We build control grips and panels for vehicles and outdoor machines, and need our own sealed, lit, momentary push button switch.
It will be pressed all day in rain and dust, often slowly and off centre.

1. Volume: 200,000 a year.
2. Pressing opens one circuit and closes a second, separate one; releasing reverses both. Each carries 5 A at 28 V DC. The contacts must change over fast however slowly the finger moves, with a click.
3. The click comes at 5 to 10 N. Total travel is 1 to 2 mm, with at least 0.25 mm left after the click.
4. A red light shows in the middle of the button, on two terminals of its own. Our board supplies it with a limited 20 mA at 2 V.
5. It enters our panels from the front. They are 1 to 2.5 mm thick, with the D-shaped 12.1 mm hole for a 15/32-32 UNS-2A bushing, 11.38 ±0.13 mm over the flat. It must not turn or work loose under vibration.
6. All terminals solder into a 1.6 mm circuit board behind the panel.
7. Space, with mounting hardware: 20 mm across, 8.5 mm in front of the panel's front face and 15 mm behind that face, terminals included.
8. Mass: at most 5 g with mounting hardware, as a hand grip carries several.
9. Sealing: IP68 at 1 m, from the front and the rear. Temperature: -40 to +85 °C.
10. Insulation: 1,000 V rms between circuits for one minute.
11. Life: 1,000,000 strokes, of which 25,000 at full load.
12. A 100 N push must do no damage, and the pressed circuit must stay closed under it.
13. We mould plastics and stamp thin metal. We have no turning capacity, and assembly is done with straight presses and simple fixtures.

# The design

**What the hole and the finger allow**

The 12.1 mm hole sets the scale. A moulded 15/32-32 thread is 11.86 mm across and 11.0 mm at its root. With a 0.8 mm wall, that leaves a 9.4 mm bore for two 5 A circuits, a light and a snap mechanism.

There are three load cases: a slow press of 5 to 10 N, often near the button's rim; a 100 N shove; and 28 V DC arcs at every changeover. I set myself two further limits: at least 0.4 N on each closed contact, and a return spring at least 1.3 times as strong as the mechanism's resistance.

**Breaking 28 V DC in a 9 mm bore**

A single break would have to put out the whole 28 V arc. An arc between silver contacts needs about 12 V, so two in series take up most of the supply. Each circuit therefore has two opposite terminals, bridged by one floating brass ring. The ring moves 0.5 mm between the two pairs, so each circuit opens at two 0.5 mm gaps. No moving wire or current-carrying spring is needed.

The terminals are 0.4 mm brass, plated gold over silver. The smallest section is the pin, 0.9 x 0.4 = 0.36 mm². Each half of the ring adds a parallel path of at least 1.0 x 0.3 mm. Bought silver-nickel tips are welded on where the arcs strike.

**A snap that leaves the middle free**

If the plunger carried the ring directly, the contacts would part at finger speed and burn. An over-centre leaf would snap, but it would lie across the axis, where the light has to pass. I choose a garter spring round a double cone on the plunger, since both are rings and leave the centre open.

The garter spring sits in a nylon carrier that also holds the contact ring. At rest it squeezes the 25° rear cone and presses the ring on the closed pair. After 0.9 mm of travel the ridge passes the spring, which closes down the 22° front cone and throws the carrier forward onto the other pair. The button has 0.5 mm left to go.

The spring pulls 0.43 N at rest and 0.58 N on the ridge. Without friction, the closed pair gets 2π x 0.43 x tan 25° / 2 = 0.63 N a contact, and the open pair about 0.53 N at full travel. With the spring rolling on a greased cam at a friction of 0.15, I estimate 0.51 and 0.43 N.

The garter wire is 0.13 mm music wire in a 1.0 mm coil. Its shear stress on the ridge is 8 x 0.58 x 0.87 / (π x 0.13³) = 585 MPa, or about 710 MPa with the coil's curvature. Bending the coil into a ring brings the peak to an estimated 970 MPa, so the wire's life must be tested.

**Force at the finger, and a sure return**

The return spring is 0.55 mm stainless wire, 8.5 mm across, with two active coils. Its rate is 70,000 x 0.55⁴ / (8 x 7.95³ x 2) = 0.8 N/mm. Shortened from 10 to 4.6 mm, it gives 4.3 N at rest.

At the click the finger feels 5.0 N from this spring, 2π x 0.58 x tan 25° = 1.7 N from the cam and an estimated 0.5 N from the seal: about 7 N. The switch resets at 0.3 mm, where the spring gives 4.5 N against 1.5 N from the cam before friction.

The acetal plunger is guided at two places about 8 mm apart: its flange in the housing, with 0.07 mm a side, and its nose in the base, with 0.05 mm. These take the side load of a press near the rim, and the carrier takes none.

**Where 100 N goes**

If the plunger bottomed in the base, a shove would load the base's fastening and the board. Instead the button's skirt lands on the bezel's floor after 1.4 mm, and the force passes through the housing into the panel. The skirt lands on about 25 mm², so the pressure is 4 MPa.

The dome will flex, by an estimated 0.1 mm, and push the plunger further. The front cone therefore runs on for about 0.35 mm past the garter spring's place at full travel, which keeps the contacts pressed.

**Light through a moving button**

An LED in the button would need leads that pass the seal and flex a million times. The LED stays in a well in the base, and a clear polycarbonate pipe runs down through the plunger. The cost is a gap that changes from 1.8 mm at rest to 0.4 mm when pressed, so brightness varies with the stroke.

**Keeping water out at both ends**

An O-ring on the plunger would rub in grit and take force from the return. A silicone boot with a 0.4 mm wall rolls instead. Its two beads are 0.9 mm high and clamped in 0.7 mm gaps between hard stops, a squeeze of 22%.

At the rear there are six pins and a seam. One pour of epoxy seals them all and grips notches in the terminals. The light pipe is bonded into the button, and a flat EPDM gasket seals the panel.

**Housing, and staying put in the panel**

A brass housing of this shape, about 0.8 cm³, would weigh 7 g alone and need turning. Glass-filled PBT is light, insulates and takes up little water, so the guide clearances hold. Two side cores mould the thread and the flat that stops it turning. A bought nylon nut clamps the panel, and a hardened washer with teeth set both ways resists loosening.

**Making 200,000 a year**

Housing, base, plunger, carrier, cover, button and light pipe are injection moulded. Long bores are drafted, and gates are sunk or put on flats where a stub would foul a neighbour. The boot is press-moulded. Terminals, ring, retainer and washer are stamped, and the bends have an inside radius of 0.35 mm or more in 0.4 mm strip. The gasket is cut from sheet. Nut, LED, both springs, contact tips and epoxy are bought. Coiling and welding lie outside your trade, so the return spring comes wound to the sizes above, and the tips' supplier welds them to your stamped terminals and ring.

**Order of assembly**

1. The plunger enters the housing from behind. Boot and steel retainer go in from the front, and a lip is staked over them. The button is staked on the plunger.
2. The ring and the switch terminals come from the tips' supplier with the contact tips welded on. The ring is staked to the carrier, and a staked cover shuts in the garter spring.
3. LED terminals, LED and the normally closed terminals go into the base. A fixture holds the normally open terminals over the ring while they are pressed in with the carrier.
4. The return spring goes in, then the base. The plunger's tapered nose centres the garter spring. The barrel's rear lip is staked.
5. The light pipe is bonded, the switch is checked, and the rear is potted. Gasket, washer and nut follow.

**Check against the brief**

- 1, volume: moulding and stamping suit it, but it isn't shown: assembly time and cost are not worked out.
- 2, circuits: two separate circuits, met by layout; a fast changeover isn't shown yet. The contact force fades over the last 0.3 mm before the click, so a very slow press, heating and arc wear at 5 A are to be tested. If they fail, the ridge's 0.2 mm radius must shrink and the garter spring pull harder, as its coil's own 0.5 mm radius keeps 0.2 mm of that fade even on a sharp ridge.
- 3, feel: about 7 N, estimated at 6.7 to 8.7 N over the likely friction; met on centre. A press 5 mm off it loads the guides, and at a friction of 0.15 takes 1 / (1 - 2 x 0.15 x 5 / 8) = 1.23 times the force, up to 10.7 N. A softer return spring must be worked out for that. Travel 1.4 mm, met. After the click 0.5 mm remains on centre, met; near the rim I estimate 0.3 mm, to be tested.
- 4, light: met, by a 2 V, 20 mA LED with its own two pins and no resistor inside. Its data sheet must confirm 20 mA at 85 °C.
- 5, panel: thread and both panel thicknesses met: the nut needs 1.9 to 6.5 mm behind the shoulder, and the thread runs from 1.2 to 6.8 mm. The barrel is 11.38 mm over the flat. If your ±0.13 mm is the hole's, the smallest, 11.25 mm, won't take it and the flat must go deeper; please say which. Vibration is to be tested.
- 6, board: it rests on the base's raised centre. The pins reach 2.6 mm past that, those of the LED 2.2 mm, against 1.6 mm of board; met.
- 7, space: 17.8 mm of 20 over the nut's corners, 7.5 mm of 8.5 in front with the gasket uncompressed, and at most 14.0 mm of 15 behind; met.
- 8, mass: about 3.4 g of 5 g; met.
- 9, sealing and temperature: to be tested.
- 10, insulation: the contact gaps are 0.5 mm; to be tested.
- 11, life: to be tested. The weak spots are the joint between the garter spring's ends and the boot's fold.
- 12, 100 N: to be tested. The skirt's pressure is 4 MPa, and the cone has about 0.35 mm to spare against an estimated 0.1 mm of flex.
- 13, trade: missed in assembly, and in plating, hardening the washer and moulding silicone, unless you can do these or buy them in. No piece is turned, the return spring is bought, and the contact tips are welded on by their supplier, both at prices still to be worked out. But assembly also needs soldering, hot staking, bonding of the light pipe and potting, which go beyond straight presses and simple fixtures, and the model has nothing in their place. Release waits for your answer: can you add stations for these four, or should that work go out too?

The contact force depends on grease and on the garter spring rolling on the cones. If it slides at a friction of 0.15, I estimate 0.38 N on the closed pair and 0.30 N on the open pair, both below my own 0.4 N limit. On a dry cam I estimate 0.34 N on the normally open contacts. At 100 N, hot and at the worst tolerances, a greased cam gives about 0.38 N, also just short. These shortfalls stay open. Steeper cones or a stronger garter spring must be worked out before release, though either would raise the click force and resist the return more. Whether contacts pressed this lightly stay cool enough at 5 A must still be checked, with the cam dry as well as greased.

design.py (build123d, millimetres) builds the pieces and their assembly, and ends with product, the parts list, where each made piece names the folder of its shop programs. Its other words: bodies: what moves as one, the first standing still; joins: how the copies of a body hold; joints: a tree, each at 0 in the pose drawn; holds_by: the pair that keeps a setting, or hand, or load; flexible: thin and springy; stops: copies that meet at the end of a range; springs: their two ends; order: each copy with the way it comes from, and how far; show: about six seconds of the product at work; stands: false if it is held, hung or bolted down; mounted: what a wall, door or bench holds; set: formed after fitting; comes_out: pulls right out; bends: pressed aside as the other moves; part_of: the larger machine; in_place: wound, tied or threaded where it sits; yearly: how many are made in a year; spec: the ratings, loads, sizes and flows of such a product; lead: screwed in along its way.

FILE: design.py
"""Sealed, lit, snap-action push button switch: two circuits, double break, 5 A at 28 V DC."""

from functools import cache
from math import cos, radians, sin, tan

from build123d import *


# Ratings: about 7 N at the snap, 0.4 to 0.5 N on each contact, 0.5 of overtravel; panels 0.9 to 2.8 thick, nut at 0.5 N m.
# Heights are along the switch's axis, from the mounting shoulder toward the button.
DRAFT, PIN_DRAFT = tan(radians(0.6)), tan(radians(0.5))
GUIDE, FIT, PLAY = 0.05, 0.04, 0.2  # a side: in the guides, in staked or bonded seats, and where pieces pass each other
CLEAR = 0.3  # along the axis, at the end of the stroke
TRAVEL = 1.4
SNAP_AT = 0.9  # travel at which the ridge passes the garter spring
GAP = 0.5  # each of the two breaks
GATE_DEPTH, GATE_H = 0.4, 0.45  # of the recesses that sink the gates' stubs

# Outside of the housing
BEZEL_R, BEZEL_H, BEZEL_ARC, LIP_R, CUP_R = 8.75, 4.6, 8.5, 6.45, 6.2
THREAD_R, ROOT_R, PITCH = 5.93, 5.5, 25.4 / 32  # 15/32-32 UNS-2A
THREAD_TOP, THREAD_END = -1.2, -6.8
FLAT_X = 11.38 - THREAD_R  # for the standard D-shaped panel hole
TAIL_R, REAR = 5.5, -8.7

# Terminals: six blades, tangent to one circle
PIN_CIRCLE_R, STRIP, PIN_W, SHOULDER_W, CORNER = 3.6, 0.4, 0.9, 2.3, 0.15
SHOULDER, PIN_TIP, LED_PIN_TIP = -10.4, -14.0, -13.6
STOP_W, STOP_H, HOOK_W, HOOK_TIP_R, LED_HOOK_R, BEND_R = 2.8, 0.4, 1.6, 2.15, 2.6, 0.35
BARB, NOTCH, NOTCH_END = 0.12, 0.25, REAR - 0.55
BLADE_X = PIN_CIRCLE_R - STRIP / 2
OPEN_AT, LED_AT, CLOSED_AT = (30, 210), (90, 270), (150, 330)

# Base and sealant
BOSS_R, BOSS_END, BARRIER_W, BARRIER_R, SEALANT_R, SEALANT_END = 2.5, -11.4, 1.0, 3.0, 4.2, -9.6
BASE_R, KEY_X, FLOOR, RIM, WELL_FLOOR = 4.7, 4.55, REAR + 1.0, REAR + 0.45, BOSS_END + 0.7
CROWN_IN_R, KEYWAY_W, CHEEK_W, CHEEK_R, BUSH_R, BUSH_TOP = 3.5, 1.9, 0.8, 3.0, 2.05, FLOOR + 0.85
GRIP = 0.02  # a side, of the slots on the blades

# Subminiature LED with formed leads; its series resistor is the user's
LED_R, LED_H, LEAD_W, LEAD_T, LEAD_R = 1.0, 1.2, 0.5, 0.2, 1.7
LED_TOP = FLOOR + STRIP

# Contacts: silver-nickel tips on the hooks of the terminals and on both faces of the ring
CONTACT_R, CONTACT_W, CONTACT_T, FIXED_L, MOVING_L = 2.45, 0.6, 0.2, 1.5, 1.2
RING_R, RING_HOLE_R, RING_T, LUG_R, LUG_W = 2.8, 1.8, 0.3, 3.6, KEYWAY_W - 2 * PLAY
STAKE_R, STAKE_H = 2.0, 0.25
RING_Z = BUSH_TOP + PLAY + STAKE_H
RING_TOP = RING_Z + RING_T
CLOSED_TOP = RING_Z - 2 * CONTACT_T
OPEN_TOP = RING_TOP + 2 * CONTACT_T + GAP + STRIP

# Carrier and garter spring
CARRIER_R, CARRIER_FLOOR, POCKET_R, HUB_R, COVER_R, COVER_T = 3.35, 0.75, 2.9, 1.95, 3.05, 0.45
GARTER_D, GARTER_PLAY = 1.0, 0.1
POCKET_FLOOR = OPEN_TOP + 1.35
POCKET_TOP = POCKET_FLOOR + GARTER_D + GARTER_PLAY
COVER_TOP = POCKET_TOP + COVER_T
GARTER_Z = POCKET_FLOOR + GARTER_D / 2

# Plunger: its flange runs in the housing and its nose in the base; the front cone is the gentler one, for an easy return
# That cone runs on to the garter spring's free bore, so that the contacts stay pressed when the button is held hard down
NOSE_R, TIP_R, RIDGE_R, NECK_R, COLLAR_R, STEM_R, RIVET_R, LIGHT_R = 1.3, 0.8, 1.8, 1.25, 1.8, 1.4, 1.05, 0.65
REAR_CONE, FRONT_CONE = radians(25), radians(22)
FLANGE_R, FLANGE_FLATS, FLANGE_T, STEM_TOP, RIVET_TOP, RIVET_HEAD = 4.28, 7.4, 0.75, 5.25, 5.8, 0.25
RIDGE = GARTER_Z + SNAP_AT
NOSE = WELL_FLOOR + LED_H + CLEAR + TRAVEL
FLANGE = COVER_TOP + GAP + CLEAR + TRAVEL

# Return spring, led by the housing's bore: 4.3 N at rest and 5.4 N at full travel
SPRING_R, SPRING_WIRE, SPRING_COILS, SPRING_FREE = 4.25, 0.55, 2, 10.0
SPRING_SEAT = OPEN_TOP + 0.5
SPRING_FITTED = FLANGE - SPRING_SEAT

# Inside of the housing, and the seal
BORE_R, LEDGE_R, GROOVE_IN_R, GROOVE_R, RETAINER_IN_R, RETAINER_R, RETAINER_T = 4.35, 3.5, 3.8, 4.45, 3.3, 4.6, 0.3
BOOT_WALL, FOLD_R = 0.4, 0.55  # a rolling fold
BEAD, BEAD_GAP, BEAD_W = 0.9, 0.7, 0.45  # each bead is clamped along the axis, and squeezed by 22%
LEDGE = FLANGE + FLANGE_T
BOOT_SEAT = LEDGE + 0.5
RETAINER_Z = BOOT_SEAT + BEAD_GAP
WEB_Z = RETAINER_Z - GUIDE - BOOT_WALL
FOLD_AT, FOLD_Z = COLLAR_R + GUIDE + BOOT_WALL / 2 + FOLD_R, LEDGE + 0.1 + BOOT_WALL / 2 + FOLD_R

# Button and light pipe
BUTTON_R, DOME_R, DOME_TOP, LENS_R, LENS_EDGE, LENS_TOP = 5.95, 8.9, 7.1, 1.45, 6.8, 6.95
BUTTON_WALL, SKIRT_END, BUTTON_HUB_R = 1.0, 3.9, 2.45  # the hub ends with the skirt, on the boot's inner bead
CUP_FLOOR = SKIRT_END - TRAVEL
COLLAR_TOP = SKIRT_END - BEAD_GAP
LENS_SEAT, LENS_FLAT = RIVET_TOP + 0.1, LENS_R - 0.12
PIPE_END = NOSE + 0.1

# Mounting hardware
NUT_FLATS, NUT_T, NUT_CHAMFER, NUT_Z, NUT_TURN = 15.5, 3.1, 18, -4.8, 232
NUT_BORE_R, NUT_ROOT_R = 5.58, 6.0  # 15/32-32 UNS-2B
NUT_PHASE = (THREAD_TOP + PITCH / 2 + PITCH * NUT_TURN / 360 - NUT_Z) % PITCH
WASHER_R, WASHER_T, WASHER_RIM_R = 7.6, 0.4, 6.85
TEETH, TOOTH_W, TOOTH_ROOT, TOOTH_L, TOOTH_BEND_R, TOOTH_SET = 12, 2.0, 6.75, 0.35, 0.6, 20
TOOTH_RISE = TOOTH_BEND_R * (1 - cos(radians(TOOTH_SET))) + TOOTH_L * sin(radians(TOOTH_SET))
GASKET_R, GASKET_HOLE_R, GASKET_T = 7.5, 6.05, 0.5


def turned(*points, mode=Mode.ADD):
    """Revolves an (r, z) outline about the axis, in the part that is being built."""
    with BuildSketch(Plane.XZ) as outline:
        Polygon(*points, align=None)
    return revolve(outline.sketch, Axis.Z, mode=mode)


def corners(*points):
    """The vertices at these points of the sketch that is being built."""
    return [vertices().sort_by_distance(point)[0] for point in points]


def flat_ring(outer_r, inner_r, height):
    with BuildPart() as ring:
        with BuildSketch():
            Circle(outer_r)
            Circle(inner_r, mode=Mode.SUBTRACT)
        extrude(amount=height)
    return ring.part


def sink_gate(r, z):
    """Cuts a flat into the lower rim of the part that is being built, on +y."""
    with Locations((0, r - GATE_DEPTH, z + GATE_H)):
        Box(2 * r, 1, 1, align=(Align.CENTER, Align.MIN, Align.MAX), mode=Mode.SUBTRACT)


def thread_groove(root_r, root_w, open_r):
    """One right-hand turn of a 60 degree groove, starting on +x at z = 0."""
    open_w = root_w + 2 * abs(open_r - root_r) * tan(radians(30))
    with BuildPart() as groove:
        with BuildLine() as path:
            Helix(PITCH, PITCH, root_r)
        with BuildSketch(Plane.XZ):
            Polygon((root_r, -root_w / 2), (open_r, -open_w / 2), (open_r, open_w / 2), (root_r, root_w / 2), align=None)
        sweep(path=path.line, is_frenet=True)
    return groove.part


def key(x):  # the flat by which the base fits the housing one way only
    with BuildPart() as flat:
        with BuildSketch(Plane.XZ):
            Polygon((x, RIM), (BASE_R + 0.1, RIM), (BASE_R + 0.1, SPRING_SEAT), (x - (SPRING_SEAT - RIM) * DRAFT, SPRING_SEAT), align=None)
        extrude(amount=1.5, both=True)
    return flat.part


@cache
def make_housing(staked=True):
    groove = thread_groove(ROOT_R, PITCH / 4, THREAD_R + 0.03)
    recess_r, top, cup_foot = RETAINER_R + FIT, RETAINER_Z + RETAINER_T, (CUP_R - (BEZEL_H - CUP_FLOOR) * DRAFT, CUP_FLOOR)
    wall_r = recess_r + 0.3
    bore = [(BASE_R - (SPRING_SEAT - RIM) * DRAFT, SPRING_SEAT), (BORE_R + (LEDGE - SPRING_SEAT) * DRAFT, SPRING_SEAT),
            (BORE_R, LEDGE), (LEDGE_R, LEDGE)]  # shoulder for the base, then guide and stop for the plunger
    seal_seat = [(LEDGE_R, WEB_Z), (GROOVE_IN_R, WEB_Z), (GROOVE_IN_R, BOOT_SEAT), (GROOVE_R, BOOT_SEAT),
                 (GROOVE_R, RETAINER_Z), (recess_r, RETAINER_Z)]  # groove for the boot's outer bead
    if staked:  # two lips are turned over hot, onto the base and onto the seal retainer
        rear_lip = [(BASE_R + 0.4, REAR), (BASE_R - 0.25, RIM - 0.1), (BASE_R - 0.25, RIM), (BASE_R, RIM)]
        front_lip = [(recess_r, top), (recess_r - 0.3, top), (recess_r - 0.25, top + 0.25), (recess_r, top + 0.25)]
    else:
        rear_lip, front_lip = [(BASE_R, REAR), (BASE_R, RIM)], [(recess_r, top + 0.35), (wall_r, top + 0.35)]
    with BuildPart() as housing:
        with BuildSketch(Plane.XZ):
            with BuildLine():
                Polyline((BEZEL_R, 0), (THREAD_R, 0), (THREAD_R, THREAD_END + 0.25), (TAIL_R, THREAD_END), (TAIL_R, REAR), *rear_lip,
                         *bore, *seal_seat, *front_lip, (wall_r, CUP_FLOOR), cup_foot, (CUP_R, BEZEL_H), (LIP_R, BEZEL_H))
                RadiusArc((LIP_R, BEZEL_H), (BEZEL_R, 0), BEZEL_ARC)
            make_face()
            fillet(corners((THREAD_R, 0), (TAIL_R, REAR), (LEDGE_R, WEB_Z), cup_foot, (LIP_R, BEZEL_H)), 0.15)
        revolve(axis=Axis.Z)
        for turn in range(1, 9):
            add(Pos(0, 0, THREAD_TOP - turn * PITCH) * groove, mode=Mode.SUBTRACT)
        with Locations((FLAT_X, 0, 0)):  # flat against turning in the panel
            Box(1, 2 * THREAD_R, -REAR, align=(Align.MIN, Align.CENTER, Align.MAX), mode=Mode.SUBTRACT)
        with Locations((0, TAIL_R - 0.05, REAR + 0.15), (0, 0.05 - TAIL_R, REAR + 0.15)):  # seams where the side cores meet
            Box(0.1, 0.2, THREAD_END - REAR - 0.1, align=(Align.CENTER, Align.CENTER, Align.MIN))
        add(key(KEY_X))
    return housing.part


def rivet_head():
    """Outline of the plunger's staked end, and of the countersink that it fills."""
    rim = RIVET_TOP - 0.15
    return [(RIVET_R, rim - RIVET_HEAD), (RIVET_R + RIVET_HEAD, rim), (RIVET_R + RIVET_HEAD, RIVET_TOP)]


def make_button():
    skirt_r = BUTTON_R - BUTTON_WALL
    with BuildPart() as button:
        with BuildSketch(Plane.XZ):
            with Locations((0, DOME_TOP - DOME_R)):
                Circle(DOME_R)
            Polygon((STEM_R, SKIRT_END), (BUTTON_R, SKIRT_END), (BUTTON_R - 4 * DRAFT, DOME_TOP), (LENS_R, DOME_TOP), (LENS_R, LENS_SEAT),
                    (RIVET_R + RIVET_HEAD, LENS_SEAT), *reversed(rivet_head()[:2]), (RIVET_R, STEM_TOP), (STEM_R, STEM_TOP),
                    align=None, mode=Mode.INTERSECT)
            fillet(vertices().sort_by(Axis.X)[-2], 0.3)
        revolve(axis=Axis.Z)
        with BuildSketch(Plane.XZ):  # hollow between hub and skirt
            with Locations((0, DOME_TOP - DOME_R)):
                Circle(DOME_R - BUTTON_WALL)
            Polygon((BUTTON_HUB_R, 0), (skirt_r, 0), (skirt_r, DOME_TOP), (BUTTON_HUB_R, DOME_TOP), align=None, mode=Mode.INTERSECT)
            fillet(vertices().sort_by(Axis.Y)[-2:], 0.3)
        revolve(axis=Axis.Z, mode=Mode.SUBTRACT)
        fillet(edges().group_by(Axis.Z)[0].sort_by(SortBy.RADIUS)[1:3], 0.25)  # these edges pass the boot and the staked lip
        sink_gate(BUTTON_R, SKIRT_END)
    return button.part


def make_light_pipe():
    head_r, stem_r = LENS_R - FIT, LIGHT_R - FIT
    with BuildPart() as pipe:
        with BuildSketch(Plane.XZ):
            with BuildLine():
                Polyline((0, LENS_TOP), (0, PIPE_END), (stem_r - (LENS_SEAT - PIPE_END) * PIN_DRAFT, PIPE_END), (stem_r, LENS_SEAT),
                         (head_r, LENS_SEAT), (head_r, LENS_EDGE))
                TangentArc((0, LENS_TOP), (head_r, LENS_EDGE), tangent=(1, 0))
            make_face()
        revolve(axis=Axis.Z)
        split(bisect_by=Plane.XZ.offset(-LENS_FLAT))  # the gate is cut off flush with this flat
    return pipe.part


def make_plunger(staked=True):
    foot, neck = RIDGE - (RIDGE_R - NOSE_R) / tan(REAR_CONE), RIDGE + (RIDGE_R - NECK_R) / tan(FRONT_CONE)
    end = rivet_head() if staked else [(RIVET_R, RIVET_TOP + 0.23)]
    top = end[-1][1]
    with BuildSketch() as cam:
        Polygon((0, NOSE), (TIP_R, NOSE), (NOSE_R, NOSE + NOSE_R - TIP_R), (NOSE_R, foot), (RIDGE_R, RIDGE), (NECK_R, neck),
                (NECK_R, neck + 0.5), (RIDGE_R - 0.1, FLANGE - 0.3), (RIDGE_R - 0.1, FLANGE), (0, FLANGE), align=None)
        fillet(corners((NOSE_R, foot), (NECK_R, neck), (NECK_R, neck + 0.5)), 0.4)
        fillet(corners((RIDGE_R, RIDGE)), 0.2)
    with BuildPart() as plunger:
        revolve(Plane.XZ * cam.sketch, Axis.Z)
        with BuildSketch(Plane.YZ):  # two narrow flats keep the mould's seam off cam and guide
            add(Pos(-0.04, 0) * cam.sketch)
            mirror(about=Plane.YZ)
        extrude(amount=2 * RIDGE_R, both=True, mode=Mode.INTERSECT)
        with BuildSketch(Plane.XY.offset(FLANGE)):  # its flats let air past, and one keeps the gate's stub off the bore
            Circle(FLANGE_R)
            Rectangle(2 * BORE_R, FLANGE_FLATS, mode=Mode.INTERSECT)
        extrude(amount=FLANGE_T)
        turned((0, LEDGE), (COLLAR_R + 0.15, LEDGE), (COLLAR_R, LEDGE + 0.15), (COLLAR_R, COLLAR_TOP), (STEM_R, COLLAR_TOP),
               (STEM_R, STEM_TOP - 0.3), (STEM_R - 0.08, STEM_TOP), (RIVET_R, STEM_TOP), *end, (0, top))
        turned((0, NOSE), (LIGHT_R - (RIVET_TOP - NOSE) * PIN_DRAFT, NOSE), (LIGHT_R + (top - RIVET_TOP) * PIN_DRAFT, top), (0, top), mode=Mode.SUBTRACT)
    return plunger.part


def make_carrier(staked=True):
    bore_r, mouth_r, pin_r, rebate_r = NOSE_R + GUIDE, RIDGE_R + GUIDE, RING_HOLE_R - FIT, COVER_R + FIT
    deepest, underside = RIDGE - TRAVEL - GAP - PLAY, POCKET_FLOOR - CARRIER_FLOOR  # room for the ridge at the end of its stroke
    flare = (HUB_R + (underside - OPEN_TOP) * tan(REAR_CONE), underside)
    if staked:  # its tail is turned over the contact ring, and its rim over the cover
        tail = [(bore_r, RING_Z - STAKE_H), (pin_r, RING_Z - STAKE_H), (STAKE_R, RING_Z), (pin_r, RING_Z)]
        rim = [(CARRIER_R, COVER_TOP), (COVER_R - COVER_T / 2, COVER_TOP), (rebate_r, COVER_TOP - COVER_T / 2 - FIT)]
    else:
        tail = [(bore_r, RING_Z - STAKE_H - 0.1), (pin_r, RING_Z - STAKE_H - 0.1)]
        rim = [(CARRIER_R, COVER_TOP + 0.12), (rebate_r, COVER_TOP + 0.12)]
    with BuildPart() as carrier:
        with BuildSketch(Plane.XZ):
            Polygon(*tail, (pin_r, RING_TOP), (HUB_R, RING_TOP), (HUB_R, OPEN_TOP), flare, (CARRIER_R, underside), *rim,
                    (rebate_r, POCKET_TOP), (POCKET_R, POCKET_TOP), (POCKET_R, POCKET_FLOOR), (mouth_r, POCKET_FLOOR),
                    (mouth_r, deepest), (bore_r, deepest - (mouth_r - bore_r) / tan(REAR_CONE)), align=None)
            fillet(corners(flare, (CARRIER_R, underside), (POCKET_R, POCKET_FLOOR)), 0.2)
        revolve(axis=Axis.Z)
        sink_gate(CARRIER_R, underside)
    return carrier.part


def make_cover():
    with BuildPart() as cover:
        add(flat_ring(COVER_R, RIDGE_R + GUIDE, COVER_T))
        chamfer(edges().group_by(Axis.Z)[-1].sort_by(SortBy.RADIUS)[-1], COVER_T / 2)
    return cover.part


def make_contact_ring():  # two lugs in the base's keyways keep its contacts in line
    with BuildPart() as ring:
        with BuildSketch():
            Circle(RING_R)
            Rectangle(LUG_W, 2 * LUG_R)
            fillet(vertices().filter_by(lambda v: abs(v.Y) > RING_R / 2), CORNER)
            Circle(RING_HOLE_R, mode=Mode.SUBTRACT)
        extrude(amount=RING_T)
    return ring.part


def make_fixed_contact():
    with BuildPart() as contact:
        Box(CONTACT_W, FIXED_L, CONTACT_T, align=(Align.CENTER, Align.CENTER, Align.MIN))
    return contact.part


def make_moving_contact():  # crowned
    half, edge = CONTACT_W / 2, CONTACT_T - 0.05
    with BuildPart() as contact:
        with BuildSketch(Plane.XZ):
            with BuildLine():
                Polyline((-half, edge), (-half, 0), (half, 0), (half, edge))
                ThreePointArc((half, edge), (0, CONTACT_T), (-half, edge))
            make_face()
        extrude(amount=MOVING_L / 2, both=True)
    return contact.part


def make_garter_spring():  # it rolls on the cones, and pulls 0.43 N at rest and 0.58 N on the ridge
    with BuildPart() as garter:
        Torus(RIDGE_R - SNAP_AT * tan(REAR_CONE) + GARTER_D / 2 / cos(REAR_CONE), GARTER_D / 2)
    return garter.part


def make_return_spring():
    return flat_ring(SPRING_R, SPRING_R - SPRING_WIRE, SPRING_FITTED)


def make_boot():  # at its free size
    hole_r, bead_r, low = STEM_R - 0.08, GROOVE_IN_R + GUIDE, (Align.MIN, Align.MIN)  # stretched by 6% on the stem
    inner_r, outer_r = FOLD_AT - FOLD_R - BOOT_WALL / 2, FOLD_AT + FOLD_R - BOOT_WALL / 2
    with BuildPart() as boot:
        with BuildSketch(Plane.XZ):
            with Locations((FOLD_AT, FOLD_Z)):  # the fold hangs between plunger and ledge
                Circle(FOLD_R + BOOT_WALL / 2)
                Circle(FOLD_R - BOOT_WALL / 2, mode=Mode.SUBTRACT)
                Rectangle(4 * FOLD_R, 2 * FOLD_R, align=(Align.CENTER, Align.MIN), mode=Mode.SUBTRACT)
            with Locations((inner_r, FOLD_Z)):  # inner leg
                Rectangle(BOOT_WALL, COLLAR_TOP + BEAD - FOLD_Z, align=low)
            with Locations((hole_r, COLLAR_TOP)):  # inner bead
                Rectangle(inner_r - hole_r, BEAD, align=low)
            with Locations((outer_r, WEB_Z)):  # web over the ledge
                Rectangle(bead_r + BEAD_W / 2 - outer_r, BOOT_WALL, align=low)
            with Locations((bead_r, BOOT_SEAT)):  # outer bead
                RectangleRounded(BEAD_W, BEAD, 0.15, align=low)
            fillet(corners((outer_r, WEB_Z + BOOT_WALL), (inner_r + BOOT_WALL, COLLAR_TOP + BEAD)), 0.25)
        revolve(axis=Axis.Z)
    return boot.part


def make_seal_retainer():  # it lies on the rim of the bead's groove, which sets the squeeze
    return flat_ring(RETAINER_R, RETAINER_IN_R, RETAINER_T)

@cache
def make_base():
    rim_r, lean = BASE_R - FIT, (SPRING_SEAT - RIM) * DRAFT
    with BuildPart() as base:  # its crown stands against the housing's shoulder, and seats the spring well above the terminals
        turned((0, FLOOR), (CROWN_IN_R, FLOOR), (CROWN_IN_R + lean, SPRING_SEAT), (rim_r - lean, SPRING_SEAT), (rim_r, RIM),
               (rim_r - 0.25, RIM), (rim_r - 0.4, REAR), (0, REAR))
        add(key(KEY_X - FIT), mode=Mode.SUBTRACT)
        with BuildSketch(Plane.XY.offset(REAR)):  # raised centre, with a barrier between the two circuits
            Circle(BOSS_R)
            Rectangle(2 * BARRIER_R, BARRIER_W)
        extrude(amount=BOSS_END - REAR, taper=1)
        fillet(faces().sort_by(Axis.Z)[0].edges(), 0.2)
        with Locations((0, BOSS_R - 0.9, BOSS_END)):  # a plus beside the anode's pin
            for angle in (0, 90):
                Box(1.0, 0.3, 0.3, rotation=(0, 0, angle), mode=Mode.SUBTRACT)
        with BuildSketch(Plane.XY.offset(FLOOR)):  # cheeks of the contact ring's keyways
            with PolarLocations(CHEEK_R, 2, LED_AT[0]):
                Rectangle(0.8, KEYWAY_W + 2 * CHEEK_W, align=(Align.MIN, Align.CENTER))
        extrude(amount=OPEN_TOP - FLOOR, taper=0.6)
        with BuildSketch(Plane.XY.offset(FLOOR)):  # a bay for each terminal
            for angles, width in ((OPEN_AT, STOP_W + 0.1), (CLOSED_AT, SHOULDER_W + 0.3), (LED_AT, KEYWAY_W)):
                with PolarLocations(BLADE_X + STRIP + GUIDE, 2, angles[0]):
                    Rectangle(1, width, align=(Align.MAX, Align.CENTER))
        extrude(amount=SPRING_SEAT - FLOOR, taper=-0.6, mode=Mode.SUBTRACT)
        with Locations((0, 0, FLOOR)):  # anvil under the normally closed hooks, and bush for the plunger's nose
            Box(2 * (BLADE_X - BEND_R), 1.2, CLOSED_TOP - STRIP - FLOOR, rotation=(0, 0, CLOSED_AT[0]), align=(Align.CENTER, Align.CENTER, Align.MIN))
            Cylinder(BUSH_R, BUSH_TOP - FLOOR, align=(Align.CENTER, Align.CENTER, Align.MIN))
            Box(LEAD_W + 0.2, 2 * LED_HOOK_R, 1, align=(Align.CENTER, Align.CENTER, Align.MIN), mode=Mode.SUBTRACT)
        guide_r = NOSE_R + GUIDE  # the guide's bore goes on as the LED's well, with grooves for its leads
        turned((0, WELL_FLOOR), (guide_r - (NOSE - WELL_FLOOR) * DRAFT, WELL_FLOOR), (guide_r, NOSE), (guide_r, BUSH_TOP), (0, BUSH_TOP), mode=Mode.SUBTRACT)
        with BuildSketch(Plane.XY.offset(WELL_FLOOR)):
            Rectangle(LEAD_W + 0.1, 2 * LEAD_R + 0.1)
        extrude(amount=FLOOR - WELL_FLOOR, taper=-0.6, mode=Mode.SUBTRACT)
        inner, outer = BLADE_X + GRIP, BLADE_X + STRIP - GRIP
        for angles, width in ((OPEN_AT + CLOSED_AT, SHOULDER_W), (LED_AT, HOOK_W)):
            for angle in angles:  # slots with a lead-in
                with BuildSketch(Plane.XZ.rotated((0, 0, angle))):
                    Polygon((inner, REAR), (outer, REAR), (outer, FLOOR), (inner - BEND_R, FLOOR), (inner, FLOOR - BEND_R), align=None)
                extrude(amount=width / 2 - GRIP, both=True, mode=Mode.SUBTRACT)
    return base.part


def anchor(y):
    """A blade's edge at the base: a notch that the sealant fills, then a barb that bites into the slot."""
    return [(y, NOTCH_END), (y - NOTCH, NOTCH_END), (y - NOTCH, NOTCH_END + STRIP), (y, NOTCH_END + STRIP),
            (y, REAR + 0.15), (y + BARB, REAR + 0.55), (y, REAR + 0.55)]


def closed_blade():
    """Half outline (y, z) of a normally closed terminal, from its tip up to the neck; its hook seats on the base."""
    return [(PIN_W / 2, PIN_TIP), (PIN_W / 2, SHOULDER), (SHOULDER_W / 2, SHOULDER), *anchor(SHOULDER_W / 2), (SHOULDER_W / 2, FLOOR),
            (HOOK_W / 2, FLOOR)]


def open_blade():
    """The same for a normally open terminal, which seats on two stops."""
    return [*closed_blade()[:-1], (STOP_W / 2, FLOOR), (STOP_W / 2, FLOOR + STOP_H), (HOOK_W / 2, FLOOR + STOP_H)]


def led_blade():
    """Half outline (y, z) of an LED terminal; its shoulders lie under the sealant."""
    return [(PIN_W / 2, LED_PIN_TIP), (PIN_W / 2, SEALANT_END + 0.1), (HOOK_W / 2, SEALANT_END + 0.1), *anchor(HOOK_W / 2)]


def terminal(blade, top, tip_r):
    """A blade whose inner end is bent toward the axis, with its upper face at top."""
    bend = top - STRIP - BEND_R
    half = [*blade, (HOOK_W / 2, bend)]
    with BuildPart() as part:
        with BuildSketch(Plane.YZ.offset(BLADE_X)):
            Polygon(*half, *[(-y, z) for y, z in reversed(half)], align=None)
            fillet([v for v in vertices() if v.Y < NOTCH_END - 0.1], CORNER)
        extrude(amount=STRIP)
        revolve(faces().sort_by(Axis.Z)[-1], Axis((BLADE_X - BEND_R, 0, bend), (0, -1, 0)), 90)  # hook
        extrude(faces().sort_by(Axis.X)[0], BLADE_X - BEND_R - tip_r)
    return part.part


def make_closed_terminal():
    return terminal(closed_blade(), CLOSED_TOP, HOOK_TIP_R)


def make_open_terminal():
    return terminal(open_blade(), OPEN_TOP, HOOK_TIP_R)


def make_led_terminal():
    return terminal(led_blade(), LED_TOP, LED_HOOK_R)


def make_led():
    foot, root, pad = LED_H / 3, LED_R - 0.1, LED_TOP - WELL_FLOOR
    with BuildPart() as led:
        Cylinder(LED_R, LED_H, align=(Align.CENTER, Align.CENTER, Align.MIN))
        fillet(edges().sort_by(Axis.Z)[-1], 0.3)
        for side in (Plane.YZ, Plane.YZ.rotated((0, 0, 180))):
            with BuildSketch(side):
                Polygon((root, foot), (LEAD_R, foot), (LEAD_R, pad), (BLADE_X - BEND_R, pad), (BLADE_X - BEND_R, pad + LEAD_T),
                        (LEAD_R - LEAD_T, pad + LEAD_T), (LEAD_R - LEAD_T, foot + LEAD_T), (root, foot + LEAD_T), align=None)
            extrude(amount=LEAD_W / 2, both=True)
    return led.part


def make_sealant():
    wetted = [make_housing(), make_base()]
    for blade, angles in ((make_open_terminal(), OPEN_AT + CLOSED_AT), (make_led_terminal(), LED_AT)):
        wetted += [Rot(0, 0, angle) * blade for angle in angles]
    with BuildPart() as meniscus:  # the resin climbs the shoulders of the switch terminals
        with BuildSketch():
            Ellipse(0.55, SHOULDER_W / 2 + 0.1)
            split(bisect_by=Plane.YZ)
        revolve(axis=Axis.Y)
    with BuildPart() as sealant:
        with BuildSketch(Plane.XZ):
            Polygon((BOSS_R - 0.3, RIM), (BASE_R + 0.3, RIM), (BASE_R + 0.3, REAR + 0.03), (SEALANT_R, REAR - 0.25),
                    (SEALANT_R, SEALANT_END), (BOSS_R - 0.3, SEALANT_END), align=None)
            fillet(corners((SEALANT_R, REAR - 0.25), (SEALANT_R, SEALANT_END)), 0.25)
        revolve(axis=Axis.Z)
        for angle in OPEN_AT + CLOSED_AT:
            add(Rot(0, 0, angle) * Pos(PIN_CIRCLE_R, 0, SEALANT_END) * meniscus.part)
        add(wetted, mode=Mode.SUBTRACT)
    return sealant.part


def make_nut():
    groove = thread_groove(NUT_ROOT_R, PITCH / 8, NUT_BORE_R - 0.05)
    face_r, far = NUT_FLATS / 2 - 0.1, NUT_FLATS * 0.6
    drop, sink = (far - face_r) * tan(radians(NUT_CHAMFER)), 0.3  # both mouths lead the thread in
    with BuildPart() as nut:
        with BuildSketch():
            RegularPolygon(NUT_FLATS / 2, 6, major_radius=False)
            fillet(vertices(), 0.2)
        extrude(amount=NUT_T)
        turned((NUT_BORE_R, sink), (NUT_BORE_R + sink, 0), (face_r, 0), (far, drop), (far, NUT_T - drop), (face_r, NUT_T),
               (NUT_BORE_R + sink, NUT_T), (NUT_BORE_R, NUT_T - sink), mode=Mode.INTERSECT)
        for turn in range(-2, 5):
            add(Pos(0, 0, NUT_PHASE + turn * PITCH) * groove, mode=Mode.SUBTRACT)
    return nut.part


def make_lock_washer():
    with BuildPart() as tooth:
        with Locations((TOOTH_ROOT, 0, 0)):
            Box(0.4, TOOTH_W, WASHER_T, align=(Align.MIN, Align.CENTER, Align.MIN))
        revolve(faces().sort_by(Axis.X)[0], Axis((TOOTH_ROOT, 0, WASHER_T + TOOTH_BEND_R), (0, 1, 0)), TOOTH_SET)
        extrude(faces().filter_by(GeomType.PLANE).sort_by(Axis.X)[0], TOOTH_L)
    with BuildPart() as washer:
        with BuildSketch():
            Circle(WASHER_R)
            Circle(WASHER_RIM_R, mode=Mode.SUBTRACT)
        extrude(amount=WASHER_T)
        with PolarLocations(0, TEETH // 2):
            add(tooth.part)
            add(Pos(0, 0, WASHER_T) * Rot(0, 0, 360 / TEETH) * Rot(180, 0, 0) * tooth.part)
    return washer.part


def make_panel_gasket():
    return flat_ring(GASKET_R, GASKET_HOLE_R, GASKET_T)


AXIS_Z, ROLL = 8.9, 68
POSE = Pos(0, 0, AXIS_Z) * Rot(0, -90, 0) * Rot(0, 0, ROLL)
FRONT, BACK = [-1, 0, 0], [1, 0, 0]


def at(z=0, angle=0):
    return POSE * Pos(0, 0, z) * Rot(0, 0, angle)


def contact_places(low, high, flip):
    """Two contacts of the normally closed circuit, then two of the normally open one, which face the other way."""
    return [at(z, angle) * Pos(CONTACT_R, 0, 0) * Rot(turn, 0, 0)
            for z, angles, turn in ((low, CLOSED_AT, flip), (high, OPEN_AT, flip + 180)) for angle in angles]


def on_axis(z):
    return [-z, 0, AXIS_Z]


def outward(angle):
    return [0, sin(radians(ROLL + angle)), cos(radians(ROLL + angle))]


if __name__ == "__main__":
    assembly = Compound(children=[
        at() * make_housing(),  # Housing-1
        at() * make_base(),  # Base-1
        *[at(0, angle) * make_closed_terminal() for angle in CLOSED_AT],  # Closed terminal
        *[at(0, angle) * make_open_terminal() for angle in OPEN_AT],  # Open terminal
        *[at(0, angle) * make_led_terminal() for angle in LED_AT],  # LED terminal
        *[place * make_fixed_contact() for place in contact_places(CLOSED_TOP, OPEN_TOP - STRIP, 0)],  # Fixed contact
        at(WELL_FLOOR) * make_led(),  # LED-1
        at() * make_sealant(),  # Sealant-1
        at() * make_carrier(),  # Carrier-1
        at(POCKET_TOP) * make_cover(),  # Carrier cover-1
        at(RING_Z) * make_contact_ring(),  # Contact ring-1
        *[place * make_moving_contact() for place in contact_places(RING_Z, RING_TOP, 180)],  # Moving contact
        at(GARTER_Z) * make_garter_spring(),  # Garter spring-1
        at(SPRING_SEAT) * make_return_spring(),  # Return spring-1
        at() * make_plunger(),  # Plunger-1
        at() * make_boot(),  # Boot-1
        at(RETAINER_Z) * make_seal_retainer(),  # Seal retainer-1
        at() * make_button(),  # Button-1
        at() * make_light_pipe(),  # Light pipe-1
        at(-GASKET_T) * make_panel_gasket(),  # Panel gasket-1
        at(NUT_Z + NUT_T + TOOTH_RISE) * make_lock_washer(),  # Lock washer-1
        at(NUT_Z, NUT_TURN) * make_nut(),  # Nut-1
    ])

TERMINALS = [f"{kind} terminal-{n}" for kind in ("LED", "Closed", "Open") for n in (1, 2)]
FIXED, MOVING = ([f"{kind} contact-{n}" for n in range(1, 5)] for kind in ("Fixed", "Moving"))

product = {
    "name": "Sealed lit push button switch",
    "yearly": 200000,
    "pieces": {
        "Housing": {"folder": "housing", "material": "PBT-GF30 V0", "finish": "#241f21 plastic", "set": True,
                    "threads": [{"male": True, "d": 2 * THREAD_R, "pitch": PITCH, "from": [0, 0, THREAD_TOP], "to": [0, 0, THREAD_END]}]},  # moulded
        "Base": {"folder": "base", "material": "PBT-GF30 V0", "finish": "#2b2628 plastic"},
        "Closed terminal": {"folder": "closed_terminal", "material": "brass C260", "finish": "gold"},
        "Open terminal": {"folder": "open_terminal", "material": "brass C260", "finish": "gold"},
        "LED terminal": {"folder": "led_terminal", "material": "brass C260", "finish": "gold"},
        "Fixed contact": {"bought": "AgNi10 contact tip, flat, 0.6 x 1.5 x 0.2, welded on by its supplier",
                          "material": "silver", "finish": "silver", "grams": 0.0018},
        "Moving contact": {"bought": "AgNi10 contact tip, crowned, 0.6 x 1.2 x 0.2, welded on by its supplier",
                           "material": "silver", "finish": "silver", "grams": 0.0013},
        "LED": {"bought": "subminiature flat-top red LED 2 V 20 mA, axial leads", "material": "epoxy", "finish": "#e02020 plastic", "grams": 0.02},
        "Sealant": {"bought": "epoxy potting resin", "material": "epoxy", "finish": "#1a1718 plastic", "grams": 0.05},
        "Carrier": {"folder": "carrier", "material": "PA6 V0", "finish": "#d9d2bd plastic", "set": True},
        "Carrier cover": {"folder": "carrier_cover", "material": "PA6 V0", "finish": "#d9d2bd plastic"},
        "Contact ring": {"folder": "contact_ring", "material": "brass C260", "finish": "gold"},
        "Garter spring": {"bought": "garter spring, 1.0 coil of 0.13 nickel-coated music wire, 63 turns, 2.5 free bore, 0.15 N initial tension",
                          "material": "spring steel", "finish": "nickel", "grams": 0.02, "flexible": True},
        "Return spring": {"bought": "compression spring, 0.55 stainless wire, 8.5 outside, 10 free, 2 active coils, closed ends",
                          "material": "stainless steel 304", "finish": "stainless steel", "grams": 0.19},
        "Plunger": {"folder": "plunger", "material": "acetal (POM)", "finish": "white plastic", "set": True},  # cam and guides are greased
        "Boot": {"folder": "boot", "material": "silicone", "finish": "#8a8f94 rubber"},
        "Seal retainer": {"folder": "seal_retainer", "material": "stainless steel 304", "finish": "stainless steel"},
        "Button": {"folder": "button", "material": "PC", "finish": "#8c2226 plastic"},
        "Light pipe": {"folder": "light_pipe", "material": "PC", "finish": "translucent white plastic"},  # clear, with only the lens's face frosted
        "Panel gasket": {"folder": "panel_gasket", "material": "rubber EPDM", "finish": "black rubber"},
        "Lock washer": {"folder": "lock_washer", "material": "stainless steel 420", "finish": "stainless steel"},
        "Nut": {"bought": "15/32-32 hex panel nut, moulded in black glass-filled nylon", "material": "PA6-GF30", "finish": "#353032 plastic",
                "grams": 0.42},
    },
    "bodies": {
        "frame": ["Housing-1"],  # washer and gasket count with it, but slide on the barrel until the nut clamps a panel
        "button": ["Button-1", "Light pipe-1", "Plunger-1"],
        "carrier": ["Carrier-1", "Carrier cover-1", "Contact ring-1", *MOVING, "Garter spring-1"],  # the spring has 0.1 of end play in it
        "nut": ["Nut-1"],
    },
    "joins": [  # the contact tips are resistance-welded by their supplier, and the plastics are staked hot
        *[[name, "Base-1", "press"] for name in TERMINALS],
        *[[tip, name, "weld"] for tip, name in zip(FIXED, TERMINALS[2:])],
        *[[tip, "Contact ring-1", "weld"] for tip in MOVING],
        ["LED-1", "LED terminal-1", "solder"],
        ["LED-1", "LED terminal-2", "solder"],
        ["Housing-1", "Base-1", "stake"],
        *[["Sealant-1", name, "glue"] for name in ["Base-1", "Housing-1", *TERMINALS]],
        ["Housing-1", "Seal retainer-1", "stake"],
        ["Carrier-1", "Contact ring-1", "stake"],
        ["Carrier-1", "Carrier cover-1", "stake"],
        ["Plunger-1", "Button-1", "stake"],
        ["Light pipe-1", "Button-1", "glue"],
    ],
    "joints": [
        {"name": "press", "type": "slide", "on": "frame", "moves": "button", "at": on_axis(FLANGE), "axis": BACK, "range": [0, TRAVEL]},
        # Nobody sets the carrier: the garter spring throws it outward at 0.9 of the button's travel, and home at 0.3
        {"name": "snap", "type": "slide", "on": "frame", "moves": "carrier", "at": on_axis(GARTER_Z), "axis": FRONT, "range": [0, GAP],
         "holds_by": ["Garter spring-1", "Plunger-1"]},
        {"name": "nut", "type": "screw", "on": "frame", "moves": "nut", "at": on_axis(NUT_Z), "axis": BACK, "pitch": PITCH,
         "range": [0, 2400], "comes_out": True},
    ],
    "stops": [
        {"joint": "press", "at": 0, "between": ["Plunger-1", "Housing-1"]},
        {"joint": "press", "at": TRAVEL, "between": ["Button-1", "Housing-1"]},
        {"joint": "snap", "at": 0, "between": [MOVING[0], FIXED[0]]},
        {"joint": "snap", "at": GAP, "between": [MOVING[2], FIXED[2]]},
    ],
    "springs": [{"copy": "Return spring-1", "from": ["frame", on_axis(SPRING_SEAT)], "to": ["button", on_axis(FLANGE)]}],
    # The garter spring stretches all round; the boot is clamped to both button and housing, and rolls between them
    "bends": [["Garter spring-1", "Plunger-1"], ["Boot-1", "Plunger-1"], ["Boot-1", "Button-1"]],
    "order": [
        {"put": ["Housing-1"]},
        {"put": ["Plunger-1"], "from": BACK, "travel": 16},
        {"put": ["Boot-1"], "from": FRONT, "travel": 8},
        {"put": ["Seal retainer-1"], "from": FRONT, "travel": 8},
        {"put": ["Button-1"], "from": FRONT, "travel": 8},  # staked while an anvil in the open barrel backs the plunger
        *[{"group": f"blade {n}", "steps": [{"put": [name]}, {"put": [tip], "from": way, "travel": 2}]}
          for n, (name, tip, way) in enumerate(zip(TERMINALS[2:], FIXED, (FRONT, FRONT, BACK, BACK)), 1)],
        {"group": "bridge", "steps": [
            {"put": ["Contact ring-1"]},
            {"put": MOVING[:2], "from": BACK, "travel": 2},
            {"put": MOVING[2:], "from": FRONT, "travel": 2},
        ]},
        {"group": "contacts", "steps": [
            {"put": ["Carrier-1"]},
            {"put": ["@bridge"], "from": BACK, "travel": 4},
            {"put": ["Garter spring-1"], "from": FRONT, "travel": 4},
            {"put": ["Carrier cover-1"], "from": FRONT, "travel": 4},
            # A fixture holds these two over the ring until they are pressed into the base
            {"put": ["@blade 3"], "from": outward(OPEN_AT[0]), "travel": 4},
            {"put": ["@blade 4"], "from": outward(OPEN_AT[1]), "travel": 4},
        ]},
        {"group": "insert", "steps": [
            {"put": ["Base-1"]},
            {"put": TERMINALS[:2], "from": FRONT, "travel": 12},
            {"put": ["LED-1"], "from": FRONT, "travel": 8},
            {"put": ["@blade 1"], "from": FRONT, "travel": 12},
            {"put": ["@blade 2"], "from": FRONT, "travel": 12},
            {"put": ["@contacts"], "from": FRONT, "travel": 12},
        ]},
        {"put": ["Return spring-1"], "from": BACK, "travel": 12},
        {"put": ["@insert"], "from": BACK, "travel": 12},  # the plunger's tapered nose centres the garter spring and enters it
        {"put": ["Light pipe-1"], "from": FRONT, "travel": 16},
        {"put": ["Sealant-1"], "in_place": "poured"},
        {"put": ["Panel gasket-1"], "from": BACK, "travel": 16},
        {"put": ["Lock washer-1"], "from": BACK, "travel": 16},
        {"put": ["Nut-1"], "from": BACK, "travel": 14, "lead": PITCH, "at": on_axis(NUT_Z)},
    ],
    "show": [
        {"move": {"press": SNAP_AT}, "seconds": 1.2},
        {"move": {"snap": GAP}, "seconds": 0.1},
        {"light": True, "seconds": 0.1},
        {"move": {"press": TRAVEL}, "seconds": 0.6},
        {"light": True, "seconds": 1.5},
        {"move": {"press": SNAP_AT - GAP - GARTER_PLAY}, "seconds": 1.2},
        {"move": {"snap": 0}, "seconds": 0.1},
        {"light": False, "seconds": 0.1},
        {"move": {"press": 0}, "seconds": 0.6},
    ],
    "stands": False,
    "mounted": ["Housing-1"],
    "part_of": "control panel",
    "spec": {
        "size": [21.0, 17.5, 17.8], "volts": 28, "ip": 68, "use": "vehicle, outdoor", "celsius": [-40, 85],
        "mates": [["Housing-1", "15/32-32"]],
        "work": [{"drive": "press", "by": "finger", "out": "press", "travel": TRAVEL}],
        "loads": [{"on": "Button-1", "newtons": 100, "way": BACK, "at": on_axis(DOME_TOP)}],
    },
}
